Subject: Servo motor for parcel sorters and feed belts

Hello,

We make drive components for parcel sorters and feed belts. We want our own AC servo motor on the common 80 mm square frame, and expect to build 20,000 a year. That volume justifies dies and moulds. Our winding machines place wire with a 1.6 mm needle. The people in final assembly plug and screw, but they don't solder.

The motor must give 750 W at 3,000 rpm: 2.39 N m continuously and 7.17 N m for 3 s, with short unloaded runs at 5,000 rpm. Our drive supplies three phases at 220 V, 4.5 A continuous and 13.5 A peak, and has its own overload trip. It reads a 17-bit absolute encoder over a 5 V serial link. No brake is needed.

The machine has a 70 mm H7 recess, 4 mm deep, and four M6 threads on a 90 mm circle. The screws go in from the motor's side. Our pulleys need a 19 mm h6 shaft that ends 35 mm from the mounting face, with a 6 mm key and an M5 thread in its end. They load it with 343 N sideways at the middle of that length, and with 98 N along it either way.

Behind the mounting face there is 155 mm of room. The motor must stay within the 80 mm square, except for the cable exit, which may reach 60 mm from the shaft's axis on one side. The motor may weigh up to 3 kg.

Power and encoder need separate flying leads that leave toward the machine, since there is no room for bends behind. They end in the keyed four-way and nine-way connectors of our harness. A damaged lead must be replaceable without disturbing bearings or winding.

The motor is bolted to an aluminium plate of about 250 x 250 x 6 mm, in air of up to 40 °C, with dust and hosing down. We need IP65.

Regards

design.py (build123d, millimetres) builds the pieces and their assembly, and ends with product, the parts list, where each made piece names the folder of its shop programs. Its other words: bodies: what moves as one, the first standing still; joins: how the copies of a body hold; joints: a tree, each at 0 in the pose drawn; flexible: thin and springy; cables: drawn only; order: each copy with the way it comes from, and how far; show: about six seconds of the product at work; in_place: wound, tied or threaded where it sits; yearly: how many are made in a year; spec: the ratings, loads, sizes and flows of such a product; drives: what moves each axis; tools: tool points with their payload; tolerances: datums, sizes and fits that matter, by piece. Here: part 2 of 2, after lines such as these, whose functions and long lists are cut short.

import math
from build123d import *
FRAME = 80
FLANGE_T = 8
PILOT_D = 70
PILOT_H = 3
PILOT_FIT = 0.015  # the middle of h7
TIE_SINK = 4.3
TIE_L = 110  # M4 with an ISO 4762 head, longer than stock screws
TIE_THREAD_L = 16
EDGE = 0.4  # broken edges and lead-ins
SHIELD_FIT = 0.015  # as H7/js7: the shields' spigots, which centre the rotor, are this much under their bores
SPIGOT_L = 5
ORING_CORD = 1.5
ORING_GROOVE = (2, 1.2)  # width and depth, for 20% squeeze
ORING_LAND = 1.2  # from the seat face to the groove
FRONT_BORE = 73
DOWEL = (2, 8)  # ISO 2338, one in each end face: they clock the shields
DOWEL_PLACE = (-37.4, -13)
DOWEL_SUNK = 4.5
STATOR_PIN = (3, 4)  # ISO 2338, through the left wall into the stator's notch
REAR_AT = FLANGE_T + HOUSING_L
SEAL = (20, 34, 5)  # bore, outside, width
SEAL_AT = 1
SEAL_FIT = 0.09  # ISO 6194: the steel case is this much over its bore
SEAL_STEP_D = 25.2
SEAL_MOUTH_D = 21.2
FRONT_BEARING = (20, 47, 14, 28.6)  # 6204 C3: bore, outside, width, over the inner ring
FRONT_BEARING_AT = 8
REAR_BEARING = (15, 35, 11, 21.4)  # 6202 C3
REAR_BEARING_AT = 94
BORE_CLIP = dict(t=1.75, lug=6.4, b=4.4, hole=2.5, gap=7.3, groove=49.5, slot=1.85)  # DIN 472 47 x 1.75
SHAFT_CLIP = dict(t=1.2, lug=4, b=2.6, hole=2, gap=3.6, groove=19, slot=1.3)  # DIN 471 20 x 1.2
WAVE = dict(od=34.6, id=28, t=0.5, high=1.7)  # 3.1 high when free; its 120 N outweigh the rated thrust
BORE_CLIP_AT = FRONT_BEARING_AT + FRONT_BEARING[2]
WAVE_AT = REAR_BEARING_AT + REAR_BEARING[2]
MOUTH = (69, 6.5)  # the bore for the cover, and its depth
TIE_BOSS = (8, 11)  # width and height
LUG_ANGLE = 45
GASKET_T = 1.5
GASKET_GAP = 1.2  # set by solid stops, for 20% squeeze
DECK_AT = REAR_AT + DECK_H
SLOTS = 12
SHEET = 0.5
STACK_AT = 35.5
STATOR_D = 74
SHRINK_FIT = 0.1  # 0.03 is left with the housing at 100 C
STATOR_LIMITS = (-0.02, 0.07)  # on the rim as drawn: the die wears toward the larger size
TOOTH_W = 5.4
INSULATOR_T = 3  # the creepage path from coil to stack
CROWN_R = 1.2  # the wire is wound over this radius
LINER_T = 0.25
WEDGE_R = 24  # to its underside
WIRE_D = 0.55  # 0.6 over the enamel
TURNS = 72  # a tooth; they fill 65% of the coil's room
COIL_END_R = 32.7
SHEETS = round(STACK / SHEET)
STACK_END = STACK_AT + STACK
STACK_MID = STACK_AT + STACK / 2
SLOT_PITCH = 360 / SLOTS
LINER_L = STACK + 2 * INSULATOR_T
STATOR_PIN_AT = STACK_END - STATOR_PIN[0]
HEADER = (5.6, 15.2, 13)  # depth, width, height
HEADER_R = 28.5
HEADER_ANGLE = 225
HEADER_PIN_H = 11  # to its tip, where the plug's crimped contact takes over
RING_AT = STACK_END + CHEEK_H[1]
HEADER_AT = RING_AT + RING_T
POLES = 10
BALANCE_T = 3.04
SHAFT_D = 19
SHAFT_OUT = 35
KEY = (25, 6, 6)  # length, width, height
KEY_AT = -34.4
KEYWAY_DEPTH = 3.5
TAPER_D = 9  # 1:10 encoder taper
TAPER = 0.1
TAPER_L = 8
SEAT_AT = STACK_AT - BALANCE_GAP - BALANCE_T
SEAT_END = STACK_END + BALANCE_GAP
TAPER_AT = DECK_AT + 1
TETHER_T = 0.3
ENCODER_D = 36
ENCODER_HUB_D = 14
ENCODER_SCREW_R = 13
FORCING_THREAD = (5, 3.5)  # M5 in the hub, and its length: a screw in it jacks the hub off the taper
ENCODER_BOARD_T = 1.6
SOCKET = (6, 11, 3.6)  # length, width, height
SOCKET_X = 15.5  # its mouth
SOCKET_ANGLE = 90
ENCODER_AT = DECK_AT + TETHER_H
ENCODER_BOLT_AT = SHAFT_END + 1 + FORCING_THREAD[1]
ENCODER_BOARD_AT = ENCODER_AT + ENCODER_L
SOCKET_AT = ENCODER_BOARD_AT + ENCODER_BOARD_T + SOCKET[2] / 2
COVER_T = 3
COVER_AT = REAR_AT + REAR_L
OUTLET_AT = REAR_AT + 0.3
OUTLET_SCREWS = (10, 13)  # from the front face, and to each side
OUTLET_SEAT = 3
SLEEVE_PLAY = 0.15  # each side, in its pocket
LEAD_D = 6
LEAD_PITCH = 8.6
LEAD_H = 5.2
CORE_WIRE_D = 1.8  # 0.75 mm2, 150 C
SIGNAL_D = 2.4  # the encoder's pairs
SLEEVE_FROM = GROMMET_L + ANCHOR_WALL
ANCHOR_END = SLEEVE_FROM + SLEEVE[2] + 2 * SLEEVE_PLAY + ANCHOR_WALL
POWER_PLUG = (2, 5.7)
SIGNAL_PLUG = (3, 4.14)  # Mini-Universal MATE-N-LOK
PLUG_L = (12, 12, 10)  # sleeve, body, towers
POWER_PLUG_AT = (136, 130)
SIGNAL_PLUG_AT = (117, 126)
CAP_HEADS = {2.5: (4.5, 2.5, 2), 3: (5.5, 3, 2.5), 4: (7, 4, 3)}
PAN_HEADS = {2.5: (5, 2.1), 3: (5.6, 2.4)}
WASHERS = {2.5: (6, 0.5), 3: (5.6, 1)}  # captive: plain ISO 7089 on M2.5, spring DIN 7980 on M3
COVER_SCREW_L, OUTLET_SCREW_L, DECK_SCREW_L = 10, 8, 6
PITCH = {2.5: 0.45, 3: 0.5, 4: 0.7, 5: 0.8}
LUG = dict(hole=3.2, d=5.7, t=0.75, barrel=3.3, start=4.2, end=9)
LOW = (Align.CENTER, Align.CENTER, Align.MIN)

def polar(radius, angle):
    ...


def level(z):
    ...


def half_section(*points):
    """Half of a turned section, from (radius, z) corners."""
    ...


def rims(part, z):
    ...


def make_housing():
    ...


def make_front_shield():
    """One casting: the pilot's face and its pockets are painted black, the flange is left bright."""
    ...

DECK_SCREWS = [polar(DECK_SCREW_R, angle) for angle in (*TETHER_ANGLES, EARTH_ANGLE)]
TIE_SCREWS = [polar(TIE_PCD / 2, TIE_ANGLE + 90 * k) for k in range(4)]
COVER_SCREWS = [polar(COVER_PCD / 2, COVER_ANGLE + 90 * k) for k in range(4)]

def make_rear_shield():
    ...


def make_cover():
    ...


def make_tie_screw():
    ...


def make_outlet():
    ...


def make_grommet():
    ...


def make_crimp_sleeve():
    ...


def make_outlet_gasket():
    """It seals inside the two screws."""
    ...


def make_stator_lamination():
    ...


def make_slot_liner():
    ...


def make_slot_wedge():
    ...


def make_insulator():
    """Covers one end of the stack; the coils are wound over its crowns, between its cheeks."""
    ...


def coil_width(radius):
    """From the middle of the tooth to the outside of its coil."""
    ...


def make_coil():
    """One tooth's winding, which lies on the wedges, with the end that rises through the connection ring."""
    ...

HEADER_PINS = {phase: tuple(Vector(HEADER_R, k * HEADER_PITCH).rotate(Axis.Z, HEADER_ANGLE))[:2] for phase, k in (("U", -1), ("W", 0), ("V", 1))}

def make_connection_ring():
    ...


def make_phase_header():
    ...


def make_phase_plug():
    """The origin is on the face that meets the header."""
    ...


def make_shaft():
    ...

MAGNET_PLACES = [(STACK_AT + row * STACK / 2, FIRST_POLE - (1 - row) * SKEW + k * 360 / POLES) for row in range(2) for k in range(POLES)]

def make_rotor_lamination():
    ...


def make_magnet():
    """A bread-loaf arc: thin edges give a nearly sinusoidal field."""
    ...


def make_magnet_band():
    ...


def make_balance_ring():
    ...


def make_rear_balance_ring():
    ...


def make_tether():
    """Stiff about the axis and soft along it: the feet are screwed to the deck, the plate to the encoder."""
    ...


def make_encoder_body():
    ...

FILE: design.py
def make_encoder_hub():
    """The hollow shaft with its code disc, on the 1:10 taper; the bolt passes freely through the forcing thread."""
    r, cone, seat, hole = ENCODER_HUB_D / 2, TAPER_D / 2, ENCODER_BOLT_AT - TAPER_AT, FORCING_THREAD[0] / 2
    floor, disc, end = TAPER_L + 1, ENCODER_BOARD_AT - TAPER_AT - 2.9, ENCODER_BOARD_AT - TAPER_AT + 1
    with BuildPart() as hub:
        revolve(half_section((cone, 0), (r, 0), (r, disc), (15, disc), (15, disc + 1), (r, disc + 1), (r, end), (3.9, end), (3.9, seat), (hole, seat), (hole, floor), (cone - TAPER * floor / 2, floor)), Axis.Z)
    return hub.part


def make_encoder_board():
    length, width, height = SOCKET
    with BuildPart() as board:
        with BuildSketch():
            Circle(ENCODER_D / 2)
            Circle(ENCODER_HUB_D / 2 + 0.3, mode=Mode.SUBTRACT)
        extrude(amount=ENCODER_BOARD_T)
        with BuildSketch(level(ENCODER_BOARD_T)):  # interpolator, line driver, memory and their capacitors
            with Locations((-12, 0)):
                Rectangle(7, 7)
            with Locations((0, 12.5), (0, -12.5)):
                Rectangle(5, 4)
            with PolarLocations(13.5, 4, 50):
                Rectangle(3.2, 1.6)
        extrude(amount=1.3)
        with Locations((SOCKET_X - length / 2, 0, ENCODER_BOARD_T + height / 2)):
            Box(*SOCKET)
        with Locations(Location((SOCKET_X, 0, ENCODER_BOARD_T + height / 2))):
            add(make_encoder_plug(), mode=Mode.SUBTRACT)
    return board.part


def make_encoder_plug():
    """Six ways at 1.25 pitch; the rib on its back keys it."""
    length, width, height = SOCKET
    with BuildPart() as plug:
        with Locations((-1, 0, 0)):
            Box(length + 1, width - 2, height - 1.4)
        with Locations((-1, 2, height / 2 - 0.55)):
            Box(length + 1, 1, 0.3)
        with Locations((1.5, 0, 0)):
            Box(2, width, height - 0.6)
    return plug.part


# Standard parts


def make_cap_screw(d, length):
    head, high, socket = CAP_HEADS[d]
    with BuildPart() as screw:
        tip = 0.12 * d
        revolve(half_section((0, -length), (d / 2 - tip, -length), (d / 2, tip - length), (d / 2, 0), (head / 2, 0), (head / 2, 0.9 * high), (0.45 * head, high), (0, high)), Axis.Z)
        with BuildSketch(level(high)):
            RegularPolygon(socket / 2, 6, major_radius=False)
        extrude(amount=-0.55 * high, mode=Mode.SUBTRACT)
    return screw.part


def make_pan_screw(d, length):
    head, high = PAN_HEADS[d]
    with BuildPart() as screw:
        Cylinder(head / 2, high, align=LOW)
        fillet(rims(screw, high), 0.5 * high)
        with BuildSketch():
            Circle(d / 2)
        extrude(amount=-length)
        chamfer(rims(screw, -length), 0.12 * d)
        with BuildSketch(level(high)):
            Rectangle(0.5 * head, 0.12 * head)
            Rectangle(0.12 * head, 0.5 * head)
        extrude(amount=-0.55 * high, mode=Mode.SUBTRACT)
    return screw.part


def make_washer_screw(make_screw, d, length):
    """A screw with its captive washer; the origin is on the washer's underside."""
    outside, thick = WASHERS[d]
    with BuildPart() as screw:
        Cylinder(outside / 2, thick, align=LOW)
        with Locations((0, 0, thick)):
            add(make_screw(d, length))
    return screw.part


def ball_radius(bore, outside):
    return 0.15 * (outside - bore)


def make_inner_ring(bore, outside, width, land):
    with BuildPart() as ring:
        with BuildSketch():
            Circle(land / 2)
            Circle(bore / 2, mode=Mode.SUBTRACT)
        extrude(amount=width)
        chamfer(ring.edges().filter_by(GeomType.CIRCLE).sort_by(SortBy.RADIUS)[:2], 0.3)
        with Locations((0, 0, width / 2)):
            Torus((bore + outside) / 4, ball_radius(bore, outside) + 0.02, mode=Mode.SUBTRACT)  # raceway
    return ring.part


def make_outer_ring(bore, outside, width, land):
    """With the balls and the two shields, which lie a little below its faces."""
    r, lip, rim = outside / 2, land / 2 + 0.05, (outside - land + bore) / 2 + 1
    with BuildPart() as ring:
        revolve(half_section((lip, 0.3), (rim, 0.3), (rim, 0), (r - 0.3, 0), (r, 0.3), (r, width - 0.3), (r - 0.3, width), (rim, width), (rim, width - 0.3), (lip, width - 0.3)), Axis.Z)
        with Locations((0, 0, width / 2)):
            Torus((bore + outside) / 4, ball_radius(bore, outside))
    return ring.part


def make_seal_case():
    r, step, mouth, width = (SEAL[1] + SEAL_FIT) / 2, SEAL_STEP_D / 2, SEAL_MOUTH_D / 2, SEAL[2]
    with BuildPart() as case:
        revolve(half_section((r, 0.3), (r, width), (r - 0.5, width), (r - 0.5, 0.5), (step + 0.5, 0.5), (step + 0.5, 1.2), (mouth, 1.2), (mouth, 0.7), (step, 0.7), (step, 0), (r - 0.3, 0)), Axis.Z)
    return case.part


def make_seal_lip():
    r, step, mouth = SEAL[0] / 2, SEAL_STEP_D / 2, SEAL_MOUTH_D / 2
    with BuildPart() as lip:
        revolve(half_section((mouth, 1.2), (step + 0.5, 1.2), (step + 0.5, 1.8), (r + 1.8, 1.8), (r + 1.5, 2.5), (r + 1.5, 3.8), (r + 2, 4.2), (r + 0.9, 4.5), (r - 0.1, 3.6), (mouth, 2)), Axis.Z)
        with Locations((0, 0, 3.3)):
            Torus(r + 1.8, 0.5)  # garter spring
    return lip.part


def make_o_ring(bore):
    with BuildPart() as ring:
        Torus((bore + ORING_CORD) / 2, ORING_CORD / 2)
    return ring.part


def make_pin(d, length):
    with BuildPart() as pin:
        Cylinder(d / 2, length, align=LOW)
        chamfer(pin.edges().filter_by(GeomType.CIRCLE), 0.1 * d)
    return pin.part


def make_key():
    with BuildPart() as key:
        with BuildSketch():
            SlotOverall(KEY[0], KEY[1])
        extrude(amount=KEY[2])
        chamfer(rims(key, 0) + rims(key, KEY[2]), 0.3)
    return key.part


def make_bore_circlip(t, lug, b, hole, gap, groove, slot):
    outer = groove / 2
    reach, across = outer - lug + hole, gap / 2 + hole
    turn = math.asin(across / reach)
    with BuildPart() as ring:
        with BuildSketch() as flat:
            Circle(outer + b)
            with Locations((0, -0.2 * b)):
                Circle(outer - 0.8 * b, mode=Mode.SUBTRACT)  # off centre: the ring thins towards its lugs
            with Locations(Location((0, 0, 0), (0, 0, math.degrees(turn)))):
                with Locations((-gap / 4, -outer)):
                    Rectangle(2 * hole + gap / 2, 2 * lug)
            mirror(about=Plane.YZ)
            Circle(outer, mode=Mode.INTERSECT)
            Rectangle(gap, 2 * outer, align=(Align.CENTER, Align.MAX), mode=Mode.SUBTRACT)
            fillet(flat.vertices(), 0.2 * b)
            with Locations(*[(side * across, -reach * math.cos(turn)) for side in (-1, 1)]):
                Circle(hole / 2, mode=Mode.SUBTRACT)  # for the pliers
        extrude(amount=t)
    return ring.part


def make_shaft_circlip(t, lug, b, hole, gap, groove, slot):
    inner, across = groove / 2, (gap + lug) / 2
    with BuildPart() as ring:
        with BuildSketch() as flat:
            with Locations((0, 0.2 * b)):
                Circle(inner + 0.8 * b)  # off centre: the ring thins towards its lugs
            with Locations((-across, -0.6 * inner), (across, -0.6 * inner)):
                Rectangle(lug, inner + lug, align=(Align.CENTER, Align.MAX))
            Circle(inner + lug, mode=Mode.INTERSECT)
            Circle(inner, mode=Mode.SUBTRACT)
            Rectangle(gap, inner + 2 * lug, align=(Align.CENTER, Align.MAX), mode=Mode.SUBTRACT)
            fillet(flat.vertices(), 0.15 * b)
            down = math.sqrt((inner + lug - hole) ** 2 - across**2)
            with Locations((-across, -down), (across, -down)):
                Circle(hole / 2, mode=Mode.SUBTRACT)  # for the pliers
        extrude(amount=t)
    return ring.part


def make_wave_washer():
    wave = (WAVE["high"] - WAVE["t"]) / 2
    rim = lambda d: Edge.make_spline([(*polar(d / 2, a), wave + wave * math.cos(math.radians(3 * a))) for a in range(0, 360, 10)], periodic=True)
    with BuildPart() as washer:
        extrude(Face.make_surface_from_curves(rim(WAVE["id"]), rim(WAVE["od"])), amount=WAVE["t"], dir=(0, 0, 1))
    return washer.part


def make_earth_lug():
    with BuildPart() as lug:
        with BuildSketch():
            Circle(LUG["d"] / 2)
            Rectangle(LUG["start"] + 0.6, 0.85 * LUG["barrel"], align=(Align.MIN, Align.CENTER))
            Circle(LUG["hole"] / 2, mode=Mode.SUBTRACT)
        extrude(amount=LUG["t"])
        with BuildSketch(Plane.YZ.offset(LUG["start"])):
            with Locations((0, LUG["barrel"] / 2)):
                Circle(LUG["barrel"] / 2)
                Circle(CORE_WIRE_D / 2, mode=Mode.SUBTRACT)
        extrude(amount=LUG["end"] - LUG["start"])
    return lug.part


def plug_size(rows, pitch):
    return rows * pitch + 1.5


def make_lead_plug(rows, pitch):
    """Rows x rows ways; the bevelled corner of each tower keys it, and the lever latches it."""
    sleeve, body, tower = PLUG_L
    size, half = plug_size(rows, pitch), pitch / 2 - 0.4
    with BuildPart() as plug:
        with BuildSketch():
            Circle(LEAD_D / 2 + 0.8)
        with BuildSketch(level(sleeve)):
            Circle(size / 2 - 0.5)
        loft()
        with Locations((0, 0, sleeve)):
            Box(size, size, body, align=LOW)
        with BuildSketch(level(sleeve + body)):
            with GridLocations(pitch, pitch, rows, rows):
                Polygon((-half, -half), (half, -half), (half, half / 2), (half / 2, half), (-half, half), align=None)
                Circle(half - 0.6, mode=Mode.SUBTRACT)
        extrude(amount=tower)
        with BuildSketch(Plane.YZ):
            with Locations((-size / 2, sleeve)):
                Polygon((0, 7), (0, 9), (-1.6, 9), (-1.6, 16), (-0.6, 16), (-1.8, 18.5), (-2.8, 18.5), (-2.8, 1), (-1.6, 1), (-1.6, 7), align=None)
        extrude(amount=2, both=True)
        Cylinder(LEAD_D / 2, sleeve - 2, align=LOW, mode=Mode.SUBTRACT)
    return plug.part


# Places

MOTOR = Location((0, 0, FRAME / 2), (-90, 0, 0))
OVER = Rot(0, 180, 0)
OUTLET = MOTOR * Location(Plane((FRAME / 2, 0, OUTLET_AT), x_dir=(0, 0, 1), z_dir=(1, 0, 0)))


def at(station, x=0.0, y=0.0, turn=0.0):
    return MOTOR * Pos(x, y, station) * Rot(0, 0, turn)


def on_floor(place, plug):
    return Location((*place, plug_size(*plug) / 2), (-90, 0, 0))


def point(x, y, station):
    return [x, station, FRAME / 2 - y]


def wire(d, finish, *corners):
    """A wire inside the motor: straight between the corners, and bent round each at a little over three diameters."""
    spots = [Vector(point(*c)) for c in corners]
    ways = [(b - a).normalized() for a, b in zip(spots, spots[1:])]
    through = [(spots[0], ways[0])]
    for spot, before, after in zip(spots[1:], ways, ways[1:]):
        back = 3.15 * d * math.tan(math.radians(before.get_angle(after) / 2))
        through += [(spot - before * back, before), (spot + after * back, after)]
    through.append((spots[-1], ways[-1]))
    return {"d": d, "finish": finish, "through": [["frame", list(p), list(way)] for p, way in through]}


if __name__ == "__main__":
    stator_lamination, rotor_lamination, insulator = make_stator_lamination(), make_rotor_lamination(), make_insulator()
    liner, wedge, coil, magnet = make_slot_liner(), make_slot_wedge(), make_coil(), make_magnet()
    tie_screw, encoder_screw, dowel, crimp_sleeve = make_tie_screw(), make_pan_screw(2.5, 5), make_pin(*DOWEL), make_crimp_sleeve()
    cover_screw, outlet_screw = make_washer_screw(make_cap_screw, 3, COVER_SCREW_L), make_washer_screw(make_cap_screw, 2.5, OUTLET_SCREW_L)
    deck_screw = make_washer_screw(make_pan_screw, 3, DECK_SCREW_L)
    groove = ORING_LAND + ORING_GROOVE[0] / 2
    squeeze = (GASKET_T - GASKET_GAP) / 2
    assembly = Compound(children=[
        at(FLANGE_T) * make_housing(),  # Housing-1
        at(0) * make_front_shield(),  # Front shield-1
        at(REAR_AT) * make_rear_shield(),  # Rear shield-1
        at(FLANGE_T + DOWEL_SUNK - DOWEL[1], *DOWEL_PLACE) * dowel,  # Dowel-1
        at(REAR_AT - DOWEL_SUNK, *DOWEL_PLACE) * dowel,  # Dowel-2
        at(STATOR_PIN_AT, -FRAME / 2) * Rot(0, 90, 0) * make_pin(*STATOR_PIN),  # Stator pin-1
        at(FLANGE_T + groove) * make_o_ring(FRONT_BORE - 2 * ORING_CORD),  # Front O-ring-1
        at(REAR_AT - groove) * make_o_ring(STATOR_D - 2 * ORING_CORD),  # Rear O-ring-1
        *[at(TIE_SINK, x, y) * OVER * tie_screw for x, y in TIE_SCREWS],  # Tie screw
        *[at(STACK_AT + k * SHEET) * stator_lamination for k in range(SHEETS)],  # Stator lamination
        at(STACK_AT) * Rot(180, 0, 0) * insulator,  # Insulator-1
        at(STACK_END) * insulator,  # Insulator-2
        *[at(STACK_MID, turn=(k + 0.5) * SLOT_PITCH) * liner for k in range(SLOTS)],  # Slot liner
        *[at(STACK_MID, turn=k * SLOT_PITCH) * coil for k in range(SLOTS)],  # Coil
        *[at(STACK_MID, turn=(k + 0.5) * SLOT_PITCH) * Pos(WEDGE_R, 0, 0) * Rot(0, 90, 0) * wedge for k in range(SLOTS)],  # Slot wedge
        at(RING_AT) * make_connection_ring(),  # Connection ring-1
        at(HEADER_AT, *polar(HEADER_R, HEADER_ANGLE), HEADER_ANGLE) * make_phase_header(),  # Phase header-1
        at(HEADER_AT + HEADER[2], *polar(HEADER_R, HEADER_ANGLE), HEADER_ANGLE) * make_phase_plug(),  # Phase plug-1
        at(0) * make_shaft(),  # Shaft-1
        at(KEY_AT + KEY[0] / 2, y=KEYWAY_DEPTH - SHAFT_D / 2) * Rot(90, 0, 90) * make_key(),  # Key-1
        *[at(STACK_AT + (k + 1) * SHEET) * OVER * rotor_lamination for k in range(SHEETS // 2)],  # Rotor lamination
        *[at(STACK_MID + k * SHEET) * rotor_lamination for k in range(SHEETS // 2)],  # Rotor lamination
        *[at(station, turn=angle) * magnet for station, angle in MAGNET_PLACES],  # Magnet
        at(SEAT_AT + BALANCE_T) * OVER * make_balance_ring(),  # Balance ring-1
        at(SEAT_END + BALANCE_T) * OVER * make_rear_balance_ring(),  # Rear balance ring-1
        at(STACK_MID) * make_magnet_band(),  # Magnet band-1
        at(FRONT_BEARING_AT) * make_outer_ring(*FRONT_BEARING),  # Front bearing outer ring-1
        at(FRONT_BEARING_AT) * make_inner_ring(*FRONT_BEARING),  # Front bearing inner ring-1
        at(REAR_BEARING_AT) * make_outer_ring(*REAR_BEARING),  # Rear bearing outer ring-1
        at(REAR_BEARING_AT) * make_inner_ring(*REAR_BEARING),  # Rear bearing inner ring-1
        at(FRONT_BEARING_AT + FRONT_BEARING[2] / 2) * make_o_ring(FRONT_BEARING[1]),  # Front bearing O-ring-1
        at(REAR_BEARING_AT + REAR_BEARING[2] / 2) * make_o_ring(REAR_BEARING[1]),  # Rear bearing O-ring-1
        at(BORE_CLIP_AT) * make_bore_circlip(**BORE_CLIP),  # Bore circlip-1
        at(FRONT_BEARING_AT - SHAFT_CLIP["t"]) * make_shaft_circlip(**SHAFT_CLIP),  # Shaft circlip-1
        at(WAVE_AT) * make_wave_washer(),  # Wave washer-1
        at(SEAL_AT) * make_seal_case(),  # Shaft seal case-1
        at(SEAL_AT) * make_seal_lip(),  # Shaft seal lip-1
        at(DECK_AT) * make_tether(),  # Tether-1
        *[at(DECK_AT + TETHER_T, x, y) * deck_screw for x, y in DECK_SCREWS[:2]],  # Tether screw
        *[at(ENCODER_AT - TETHER_T, side * ENCODER_SCREW_R) * OVER * encoder_screw for side in (-1, 1)],  # Encoder screw
        at(ENCODER_AT) * make_encoder_body(),  # Encoder body-1
        at(TAPER_AT) * make_encoder_hub(),  # Encoder hub-1
        at(ENCODER_BOARD_AT, turn=SOCKET_ANGLE) * make_encoder_board(),  # Encoder board-1
        at(ENCODER_BOLT_AT) * make_cap_screw(4, 12),  # Encoder bolt-1
        at(SOCKET_AT, *polar(SOCKET_X, SOCKET_ANGLE), SOCKET_ANGLE) * make_encoder_plug(),  # Encoder plug-1
        at(DECK_AT, *DECK_SCREWS[2], LUG_ANGLE) * make_earth_lug(),  # Earth lug-1
        at(DECK_AT + LUG["t"], *DECK_SCREWS[2]) * deck_screw,  # Earth screw-1
        at(COVER_AT - groove) * make_o_ring(MOUTH[0] - 2 * ORING_CORD),  # Cover O-ring-1
        at(COVER_AT) * make_cover(),  # Encoder cover-1
        *[at(COVER_AT + COVER_T, x, y) * cover_screw for x, y in COVER_SCREWS],  # Cover screw
        OUTLET * Pos(0, 0, squeeze - GASKET_T) * make_outlet_gasket(),  # Outlet gasket-1
        OUTLET * Pos(EDGE, 0, 0) * make_grommet(),  # Grommet-1
        *[OUTLET * Pos(SLEEVE_FROM + SLEEVE_PLAY, side * LEAD_PITCH / 2, LEAD_H) * crimp_sleeve for side in (-1, 1)],  # Crimp sleeve
        OUTLET * make_outlet(),  # Cable outlet-1
        *[OUTLET * Pos(OUTLET_SCREWS[0], side * OUTLET_SCREWS[1], OUTLET_SEAT) * outlet_screw for side in (-1, 1)],  # Outlet screw
        on_floor(POWER_PLUG_AT, POWER_PLUG) * make_lead_plug(*POWER_PLUG),  # Power plug-1
        on_floor(SIGNAL_PLUG_AT, SIGNAL_PLUG) * make_lead_plug(*SIGNAL_PLUG),  # Signal plug-1
    ])


def copies(name, count, first=1):
    return [f"{name}-{k}" for k in range(first, first + count)]


def put(*names, way, travel):
    return {"put": list(names), "from": way, "travel": travel}


def pack(name, sheets):
    """The die presses each sheet onto the one before, and throws out the finished pack."""
    return {"group": name, "steps": [{"put": sheets[:1]}, *[put(sheet, way=FROM_REAR, travel=2) for sheet in sheets[1:]]]}


def outward(angle):
    x, y = polar(1, angle)
    return [x, 0, -y]


def tapped(d, start, end):
    return {"male": False, "d": d, "pitch": PITCH[d], "from": list(start), "to": list(end)}


FROM_FRONT, FROM_REAR, FROM_SIDE = [0, -1, 0], [0, 1, 0], [1, 0, 0]
STATOR_SHEETS, ROTOR_SHEETS = copies("Stator lamination", SHEETS), copies("Rotor lamination", SHEETS)
PACKS = {"stator pack": STATOR_SHEETS, "front pack": ROTOR_SHEETS[:SHEETS // 2], "rear pack": ROTOR_SHEETS[SHEETS // 2:]}
COILS, LINERS, WEDGES = copies("Coil", SLOTS), copies("Slot liner", SLOTS), copies("Slot wedge", SLOTS)
MAGNETS, BALANCE_RINGS = copies("Magnet", 2 * POLES), ["Balance ring-1", "Rear balance ring-1"]
ENCODER = "servo motor encoder 36 mm, 17-bit absolute, serial, 5 V 0.1 A, -20 to 115 C, 1:10 taper bore with M5 forcing thread"
# The bearings lie behind the shaft seal, so they have steel shields, which don't rub; polyurea grease
FRONT_RACE, REAR_RACE = "ball bearing 6204-2Z/C3, 20 x 47 x 14", "ball bearing 6202-2Z/C3, 15 x 35 x 11"
SHAFT_SEAL = "rotary shaft seal 20 x 34 x 5, type B with steel case, FKM"
SPIGOT_LANDS = (ORING_LAND / 2, SPIGOT_L - 2 * EDGE)  # each side of the O-ring, from the seat face

# Where the leads run: the sheaths end behind their sleeves, and the cores turn through the pad's window
LEAD_X, LEAD_Y, SHEATH_END = FRAME / 2 + LEAD_H, LEAD_PITCH / 2, OUTLET_AT + ANCHOR_END
LEAD_BEND = 3.2 * LEAD_D
LAY = CORE_WIRE_D / 2  # the four cores lie in a square
INNER_TURN, SIGNAL_TURN = SHEATH_END + 3.2 * CORE_WIRE_D, SHEATH_END + 3.2 * SIGNAL_D
OUTER_TURN = INNER_TURN + CORE_WIRE_D
LUG_MOUTH = Vector(DECK_SCREWS[2]) + Vector(polar(LUG["start"] + 1, LUG_ANGLE))
LUG_BEND = Vector(DECK_SCREWS[2]) + Vector(polar(LUG["end"] + 6, LUG_ANGLE))
LUG_AT = DECK_AT + LUG["barrel"] / 2


def lead(y, place, plug, *onward):
    """A sheathed lead: out of the grommet toward the front, round to the side, and down to its plug."""
    turn = point(LEAD_X, y, OUTLET_AT - 1)
    side = point(LEAD_X + LEAD_BEND, y - 1, OUTLET_AT - 1 - LEAD_BEND)
    through = [(point(LEAD_X, y, SHEATH_END), FROM_FRONT), (turn, FROM_FRONT), (side, [1, 0, -0.08]), *onward]
    through += [([place[0], place[1] + sunk, plug_size(*plug) / 2], FROM_REAR) for sunk in (0, 8)]
    return {"d": LEAD_D, "finish": "black rubber", "through": [["frame", list(p), list(way)] for p, way in through]}


def phase_core(phase, colour, x, y, station, *bow):
    """From the sheath through the window, round the encoder by (radius, angle) corners, and down into the phase plug."""
    pin = HEADER_PINS[phase]
    return wire(CORE_WIRE_D, f"{colour} plastic", (x, y, SHEATH_END), (x, y, station), (bow[0], y, station), *[(*polar(*corner), station) for corner in bow[1:]],
                (*pin, station), (*pin, HEADER_AT + HEADER_PIN_H))


def crossover(k):
    """The wire runs on from one tooth to the next, across the front ends of the two coils."""
    radius = COIL_END_R - WIRE_D
    station = STACK_AT - INSULATOR_T - CROWN_R - (coil_width(radius) - TOOTH_W / 2 - LINER_T)
    return wire(WIRE_D, "copper", *[(*polar(radius, (k + n) * SLOT_PITCH), station) for n in (0.1, 0.9)])


def washer_screw(head, d, length, washer, finish, grams):
    thread = {"male": True, "d": d, "pitch": PITCH[d], "from": [0, 0, 0], "to": [0, 0, WASHERS[d][1] - length]}
    return {"bought": f"{head} screw M{d} x {length} with captive {washer} washer", "material": "steel", "finish": finish, "grams": grams, "threads": [thread]}


product = {
    "name": "AC servo motor, 80 mm flange, 750 W",
    "yearly": 20000,
    "pieces": {
        "Housing": {"folder": "housing", "material": "aluminium 6063-T6", "finish": "aluminium"},
        "Front shield": {"folder": "front_shield", "material": "aluminium A380", "finish": "aluminium", "inside": "black paint"},
        "Rear shield": {"folder": "rear_shield", "material": "aluminium A380", "finish": "black paint",
                        "threads": [tapped(4, (x, y, 0), (x, y, TIE_BOSS[1])) for x, y in TIE_SCREWS]},
        "Tie screw": {"folder": "tie_screw", "material": "bolt steel 23MnB4", "finish": "zinc steel",
                      "threads": [tapped(4, (0, 0, TIE_THREAD_L - TIE_L), (0, 0, -TIE_L)) | {"male": True}]},
        "Encoder cover": {"folder": "encoder_cover", "material": "aluminium A380", "finish": "black paint"},
        "Cable outlet": {"folder": "cable_outlet", "material": "PA6-GF30 V0", "finish": "black plastic"},
        "Grommet": {"folder": "grommet", "material": "silicone", "finish": "black rubber"},
        "Outlet gasket": {"folder": "outlet_gasket", "material": "silicone", "finish": "black rubber"},
        "Stator lamination": {"folder": "stator_lamination", "material": "electrical steel M400-50A", "finish": "steel"},
        "Insulator": {"folder": "insulator", "material": "PPS-GF40", "finish": "#d9cf9a plastic"},
        "Slot liner": {"folder": "slot_liner", "material": "PET", "finish": "white plastic", "flexible": True},
        "Slot wedge": {"folder": "slot_wedge", "material": "PET", "finish": "white plastic"},
        "Connection ring": {"folder": "connection_ring", "material": "FR4", "finish": "green"},
        "Shaft": {"folder": "shaft", "material": "steel C45", "finish": "bright steel"},
        "Rotor lamination": {"folder": "rotor_lamination", "material": "electrical steel M400-50A", "finish": "steel"},
        "Balance ring": {"folder": "balance_ring", "material": "aluminium 5052-H32", "finish": "aluminium"},
        "Rear balance ring": {"folder": "rear_balance_ring", "material": "aluminium 5052-H32", "finish": "aluminium"},
        "Tether": {"folder": "tether", "material": "stainless spring steel 301", "finish": "stainless steel"},
        "Coil": {"bought": f"enamelled copper winding wire {WIRE_D} mm, class 180, {TURNS} turns, 10.2 m", "material": "copper", "finish": "copper", "grams": 22},
        "Magnet": {"bought": "arc magnet NdFeB N45SH, R18.5 x 3.3 x 26, nickel-plated", "material": "neodymium", "finish": "nickel", "grams": 5.9},
        "Magnet band": {"bought": "resin-impregnated glass banding tape 0.2 mm", "material": "glass fibre", "finish": "#c9b36a plastic", "grams": 3},
        "Front bearing outer ring": {"bought": FRONT_RACE, "material": "bearing steel 100Cr6", "finish": "bright steel", "grams": 72},
        "Front bearing inner ring": {"bought": FRONT_RACE, "material": "bearing steel 100Cr6", "finish": "bright steel", "grams": 34},
        "Rear bearing outer ring": {"bought": REAR_RACE, "material": "bearing steel 100Cr6", "finish": "bright steel", "grams": 31},
        "Rear bearing inner ring": {"bought": REAR_RACE, "material": "bearing steel 100Cr6", "finish": "bright steel", "grams": 14},
        "Bore circlip": {"bought": "bore circlip DIN 472 47 x 1.75, groove 49.5 x 1.85", "material": "spring steel", "finish": "blackened spring steel", "grams": 6.5, "flexible": True},
        "Shaft circlip": {"bought": "shaft circlip DIN 471 20 x 1.2, groove 19 x 1.3", "material": "spring steel", "finish": "blackened spring steel", "grams": 1.3, "flexible": True},
        "Wave washer": {"bought": "wave spring washer for bearing 6202, 34.6 x 28 x 0.5, 120 N", "material": "spring steel", "finish": "bright steel", "grams": 1.3, "flexible": True},
        "Shaft seal case": {"bought": SHAFT_SEAL, "material": "steel", "finish": "bright steel", "grams": 4.2},
        "Shaft seal lip": {"bought": SHAFT_SEAL, "material": "rubber FKM", "finish": "black rubber", "grams": 1},
        "Front O-ring": {"bought": "ORING 70x1.5", "material": "rubber FKM"},
        "Rear O-ring": {"bought": "ORING 71x1.5", "material": "rubber FKM"},
        "Cover O-ring": {"bought": "ORING 66x1.5", "material": "rubber FKM"},
        "Front bearing O-ring": {"bought": "ORING 47x1.5", "material": "rubber FKM"},
        "Rear bearing O-ring": {"bought": "ORING 35x1.5", "material": "rubber FKM"},
        "Dowel": {"bought": "ISO2338 2x8"},
        "Stator pin": {"bought": "ISO2338 3x4"},
        "Key": {"bought": "parallel key DIN6885 A 6 x 6 x 25, steel C45", "material": "steel C45", "finish": "bright steel", "grams": 6.7},
        "Encoder body": {"bought": ENCODER, "material": "aluminium", "finish": "aluminium", "grams": 26,
                         "threads": [tapped(2.5, (side * ENCODER_SCREW_R, 0, 0), (side * ENCODER_SCREW_R, 0, 6)) for side in (-1, 1)]},
        "Encoder hub": {"bought": ENCODER, "material": "stainless steel", "finish": "bright steel", "grams": 14},
        "Encoder board": {"bought": ENCODER, "material": "glass-epoxy board", "finish": "green", "grams": 4},
        "Encoder plug": {"bought": "crimp plug 1.25 mm pitch, 6 ways, keyed, 1 A", "material": "PA66", "finish": "white plastic", "grams": 0.3},
        "Earth lug": {"bought": "crimp ring terminal DIN 46234 M3, 0.5-1 mm2", "material": "copper, tinned", "finish": "tin", "grams": 0.4},
        "Phase header": {"bought": "board header 5.08 mm pitch, 3 ways, shrouded and keyed, 400 V 16 A, 130 C", "material": "PA46", "finish": "white plastic", "grams": 1.6},
        "Phase plug": {"bought": "crimp plug 5.08 mm pitch, 3 ways, keyed and latched, 400 V 16 A, 130 C", "material": "PA46", "finish": "white plastic", "grams": 1.5},
        "Crimp sleeve": {"bought": "strain-relief crimp sleeve for 6 mm cable, 4 long, crimped to a 7.2 hexagon", "material": "brass, tinned", "finish": "tin", "grams": 0.7},
        "Power plug": {"bought": "cable plug 5.7 mm pitch, 4 ways, keyed and latched, 600 V 16 A, with sleeve", "material": "PA66", "finish": "black plastic", "grams": 7},
        "Signal plug": {"bought": "cable plug Mini-Universal MATE-N-LOK, 9 ways, keyed, with sleeve", "material": "PA66", "finish": "black plastic", "grams": 7},
        "Cover screw": washer_screw("socket cap", 3, COVER_SCREW_L, "spring", "zinc steel", 1),
        "Outlet screw": washer_screw("socket cap", 2.5, OUTLET_SCREW_L, "plain", "blackened steel", 0.7),
        "Encoder bolt": {"bought": "ISO4762 M4x12"},
        "Encoder screw": {"bought": "ISO7045 M2.5x5"},

        "Tether screw": washer_screw("pan head", 3, DECK_SCREW_L, "spring", "zinc steel", 0.8),
        "Earth screw": washer_screw("pan head", 3, DECK_SCREW_L, "spring", "zinc steel", 0.8),
    },
    "bodies": {
        "frame": ["Housing-1"],
        "rotor": ["Shaft-1", "Key-1", *ROTOR_SHEETS, *MAGNETS, *BALANCE_RINGS, "Magnet band-1", "Front bearing inner ring-1",
                  "Rear bearing inner ring-1", "Shaft circlip-1", "Encoder hub-1", "Encoder bolt-1"],
    },
    "joins": [
        # The sheets of each pack are interlocked; the housing is shrunk onto the stator
        *[[a, b, "press"] for sheets in PACKS.values() for a, b in zip(sheets, sheets[1:])],
        *[[sheet, "Housing-1", "press"] for sheet in STATOR_SHEETS],
        *[[pin, "Housing-1", "press"] for pin in ("Stator pin-1", *copies("Dowel", 2))],
        # Impregnating resin sets the winding, its liners and wedges, the insulators and the connection ring
        ["Insulator-1", STATOR_SHEETS[0], "glue"],
        ["Insulator-2", STATOR_SHEETS[-1], "glue"],
        ["Connection ring-1", "Insulator-2", "glue"],
        *[[coil, "Insulator-2", "glue"] for coil in COILS],
        *[[film, coil, "glue"] for films in (LINERS, WEDGES) for film, coil in zip(films, COILS)],
        *[[part, "Connection ring-1", "solder"] for part in (*COILS, "Phase header-1")],
        *[[ROTOR_SHEETS[k], "Shaft-1", "glue"] for k in (SHEETS // 4, 3 * SHEETS // 4)],
        *[[magnet, ROTOR_SHEETS[(k // POLES + 1) * SHEETS // 2 - 1], "glue"] for k, magnet in enumerate(MAGNETS)],
        *[[ring, "Shaft-1", "press"] for ring in BALANCE_RINGS],
        # The tape is wound under tension over magnets and rings, and cured; only the rings are listed
        *[["Magnet band-1", ring, "tie"] for ring in BALANCE_RINGS],
        ["Key-1", "Shaft-1", "press"],
        ["Front bearing inner ring-1", "Shaft-1", "press"],
        ["Rear bearing inner ring-1", "Shaft-1", "press"],
        ["Front bearing outer ring-1", "Front shield-1", "press"],
        ["Shaft seal case-1", "Front shield-1", "press"],
        ["Phase plug-1", "Phase header-1", "snap"],
        # Thread-locker holds the bolt that turns with the shaft; tie, encoder and outlet screws have it too, unlisted
        ["Encoder bolt-1", "Shaft-1", "glue"],
        # The plug is held by its contacts and a friction latch, and pulls out by hand
        ["Encoder plug-1", "Encoder board-1", "press"],
    ],
    "joints": [{"name": "shaft", "type": "hinge", "on": "frame", "moves": "rotor", "at": point(0, 0, 0), "axis": FROM_FRONT}],
    "drives": [{"joint": "shaft", "by": [STATOR_SHEETS[SHEETS // 4], "Magnet-1"], "rated": 2.39, "peak": 7.17, "speed": 18000, "brake": False}],
    "tools": [{"on": "Shaft-1", "at": point(0, 0, -SHAFT_OUT / 2), "payload_kg": 35}],
    # Motor rail: the drive's inverter, 3 phases, 220 V, 4.5 A rated and 13.5 A for 3 s; power plug (16 A), lead 4 x 0.75 mm2,
    #   cores U, V and W to the phase plug (16 A), header and connection ring, which links the twelve coils in star.
    #   At 750 W the motor loses about 100 W, which bring its frame to about 100 C on a 250 x 250 x 6 plate in air of 40 C.
    # Earth: the fourth core, to the lug on the rear shield.
    # Encoder rail: the drive's 5 V, 0.1 A, with its 3.6 V battery and one RS-485 pair; signal plug, shielded lead, encoder plug.
    # No brake or fan. Overcurrent trip, overload trip and stop button are in the drive's cabinet, and cut the motor rail.
    "cables": [
        lead(-LEAD_Y, POWER_PLUG_AT, POWER_PLUG, ([95, 86, 38], [1, 0.1, -0.3]), ([126, 102, 19], [0.6, 0.65, -0.55])),
        lead(LEAD_Y, SIGNAL_PLUG_AT, SIGNAL_PLUG, ([94, 86, 30], [1, 0.15, -0.4]), ([112, 101, 16], [0.5, 0.75, -0.55])),
        phase_core("V", "white", LEAD_X - LAY, -LEAD_Y - LAY, INNER_TURN, 30, (30.5, -45), (30.5, -75), (30, -100)),
        phase_core("U", "red", LEAD_X - LAY, LAY - LEAD_Y, INNER_TURN, 27.5, (27, -45), (26.5, -80), (24, -120)),
        phase_core("W", "blue", LEAD_X + LAY, -LEAD_Y - LAY, OUTER_TURN, 30, (30.5, -45), (30.5, -75), (30, -110)),
        wire(CORE_WIRE_D, "green plastic", (LEAD_X + LAY, LAY - LEAD_Y, SHEATH_END), (LEAD_X + LAY, LAY - LEAD_Y, OUTER_TURN), (23, -3, OUTER_TURN), (20.5, 11, OUTER_TURN - 2),
             (8, 25, DECK_AT + 10), (LUG_BEND.X, LUG_BEND.Y, LUG_AT), (LUG_MOUTH.X, LUG_MOUTH.Y, LUG_AT)),
        wire(SIGNAL_D, "grey plastic", (LEAD_X, LEAD_Y, SHEATH_END), (LEAD_X, LEAD_Y, SIGNAL_TURN), (27.5, LEAD_Y, SIGNAL_TURN), (23, 17, SIGNAL_TURN + 1),
             (11, 26, SOCKET_AT), (0, 26, SOCKET_AT), (*polar(SOCKET_X + 2.5, SOCKET_ANGLE), SOCKET_AT)),
        *[crossover(k) for k in range(0, SLOTS, 2)],
    ],
    # The two leads come as one tested harness, with grommet, sleeves, lug and plugs on it. Its inner ends are passed through
    #   gasket and window, and are plugged in the open cup; the cover goes on last, and carries no wire
    "order": [
        *[pack(name, sheets) for name, sheets in PACKS.items()],
        {"group": "ring", "steps": [
            {"put": ["Connection ring-1"]},
            put("Phase header-1", way=FROM_REAR, travel=10)]},
        {"group": "stator", "steps": [
            {"put": ["@stator pack"]},
            put("Insulator-1", way=FROM_FRONT, travel=10),
            put(*LINERS, way=FROM_REAR, travel=LINER_L + 2),
            put("Insulator-2", way=FROM_REAR, travel=10),
            {"put": COILS, "in_place": "wound"},
            put(*WEDGES, way=FROM_REAR, travel=LINER_L + 10),
            put("@ring", way=FROM_REAR, travel=10)]},
        {"group": "rotor", "steps": [
            {"put": ["Shaft-1"]},
            put("Balance ring-1", way=FROM_REAR, travel=90),
            put("@front pack", way=FROM_REAR, travel=85),
            put("@rear pack", way=FROM_REAR, travel=60),
            *[put(magnet, way=outward(angle), travel=10) for magnet, (_, angle) in zip(MAGNETS, MAGNET_PLACES)],
            put("Rear balance ring-1", way=FROM_REAR, travel=35),
            {"put": ["Magnet band-1"], "in_place": "wound"},
            put("Rear bearing outer ring-1", "Rear bearing inner ring-1", way=FROM_REAR, travel=30)]},
        {"group": "front end", "steps": [
            {"put": ["Front shield-1"]},
            put("Front O-ring-1", "Front bearing O-ring-1", way=FROM_REAR, travel=20),
            put("Front bearing outer ring-1", "Front bearing inner ring-1", way=FROM_REAR, travel=25),
            put("Bore circlip-1", way=FROM_REAR, travel=10),
            put("@rotor", way=FROM_REAR, travel=65),
            put("Shaft circlip-1", way=FROM_FRONT, travel=45),
            put("Shaft seal case-1", "Shaft seal lip-1", way=FROM_FRONT, travel=45)]},
        {"group": "rear end", "steps": [
            {"put": ["Rear shield-1"]},
            put("Wave washer-1", way=FROM_FRONT, travel=20),
            put("Rear O-ring-1", "Rear bearing O-ring-1", way=FROM_FRONT, travel=15)]},
        {"group": "cover", "steps": [
            {"put": ["Encoder cover-1"]},
            put("Cover O-ring-1", way=FROM_FRONT, travel=10)]},
        {"group": "encoder", "steps": [
            {"put": ["Encoder body-1", "Encoder hub-1", "Encoder board-1"]},
            put("Tether-1", way=FROM_FRONT, travel=10),
            put(*copies("Encoder screw", 2), way=FROM_FRONT, travel=10)]},
        {"put": ["Housing-1"]},
        put("Stator pin-1", way=outward(180), travel=10),
        put("Dowel-1", way=FROM_FRONT, travel=10),
        put("Dowel-2", way=FROM_REAR, travel=10),
        put("@stator", way=FROM_REAR, travel=85),
        put("@front end", way=FROM_FRONT, travel=115),
        put("@rear end", way=FROM_REAR, travel=30),
        put(*copies("Tie screw", 4), way=FROM_FRONT, travel=120),
        put("@encoder", way=FROM_REAR, travel=30),
        put("Encoder bolt-1", way=FROM_REAR, travel=25),
        put(*copies("Tether screw", 2), way=FROM_REAR, travel=30),
        put("Outlet gasket-1", way=FROM_SIDE, travel=10),
        put("Grommet-1", *copies("Crimp sleeve", 2), way=FROM_SIDE, travel=10),
        put("Cable outlet-1", way=FROM_SIDE, travel=15),
        put(*copies("Outlet screw", 2), way=FROM_SIDE, travel=20),
        put("Earth lug-1", way=FROM_REAR, travel=25),
        put("Earth screw-1", way=FROM_REAR, travel=30),
        put("Phase plug-1", way=FROM_REAR, travel=30),
        {"put": ["Encoder plug-1"], "path": [[0, 0, -SOCKET[0]], [0, 10, 0]]},
        put("@cover", way=FROM_REAR, travel=10),
        put(*copies("Cover screw", 4), way=FROM_REAR, travel=20),
        put("Key-1", way=[0, 0, 1], travel=10),
        put("Power plug-1", "Signal plug-1", way=FROM_REAR, travel=15),
    ],
    "show": [
        {"move": {"shaft": 90}, "seconds": 0.8},
        {"move": {"shaft": 180}, "seconds": 0.8},
        {"move": {"shaft": -90}, "seconds": 1.4},
        {"move": {"shaft": 1080}, "seconds": 3, "steady": True},
    ],
    # The spigots and the housing's bores keep pilot, stator and rear bearing in line, and the stator tight when it is hot
    "tolerances": {
        "Housing": {"features": [{"at": [FRONT_BORE / 2, 0, SPIGOT_L], "size": "JS7"}, {"at": [STATOR_D / 2, 0, STACK_MID - FLANGE_T], "size": "JS7"}]},
        "Front shield": {"features": [*[{"at": [(FRONT_BORE - SHIELD_FIT) / 2, 0, FLANGE_T + land], "size": "js7"} for land in SPIGOT_LANDS],
                                      {"at": [(PILOT_D - PILOT_FIT) / 2, 0, -PILOT_H / 2], "size": "js7"}]},  # the pilot: 70 h7
        "Rear shield": {"features": [{"at": [(STATOR_D - SHIELD_FIT) / 2, 0, -land], "size": "js7"} for land in SPIGOT_LANDS]},
        "Stator lamination": {"features": [{"at": [(STATOR_D + SHRINK_FIT) / 2, 0, SHEET / 2], "size": list(STATOR_LIMITS)}]},
    },
    "spec": {
        "grams": 2500,
        "volts": 220,  # between lines, from the drive's inverter; never straight from the mains
        "watts": 750,
        "ip": 65,
        "mates": [["Front shield-1", "PCD 90"]],
        "loads": [
            {"on": "Shaft-1", "newtons": 343, "way": [0, 0, -1], "at": point(0, 0, -SHAFT_OUT / 2)},
            {"on": "Shaft-1", "newtons": 98, "way": FROM_REAR, "at": point(0, 0, -SHAFT_OUT)},
            {"joint": "shaft", "newton_metres": 7.17},
        ],
    },
}
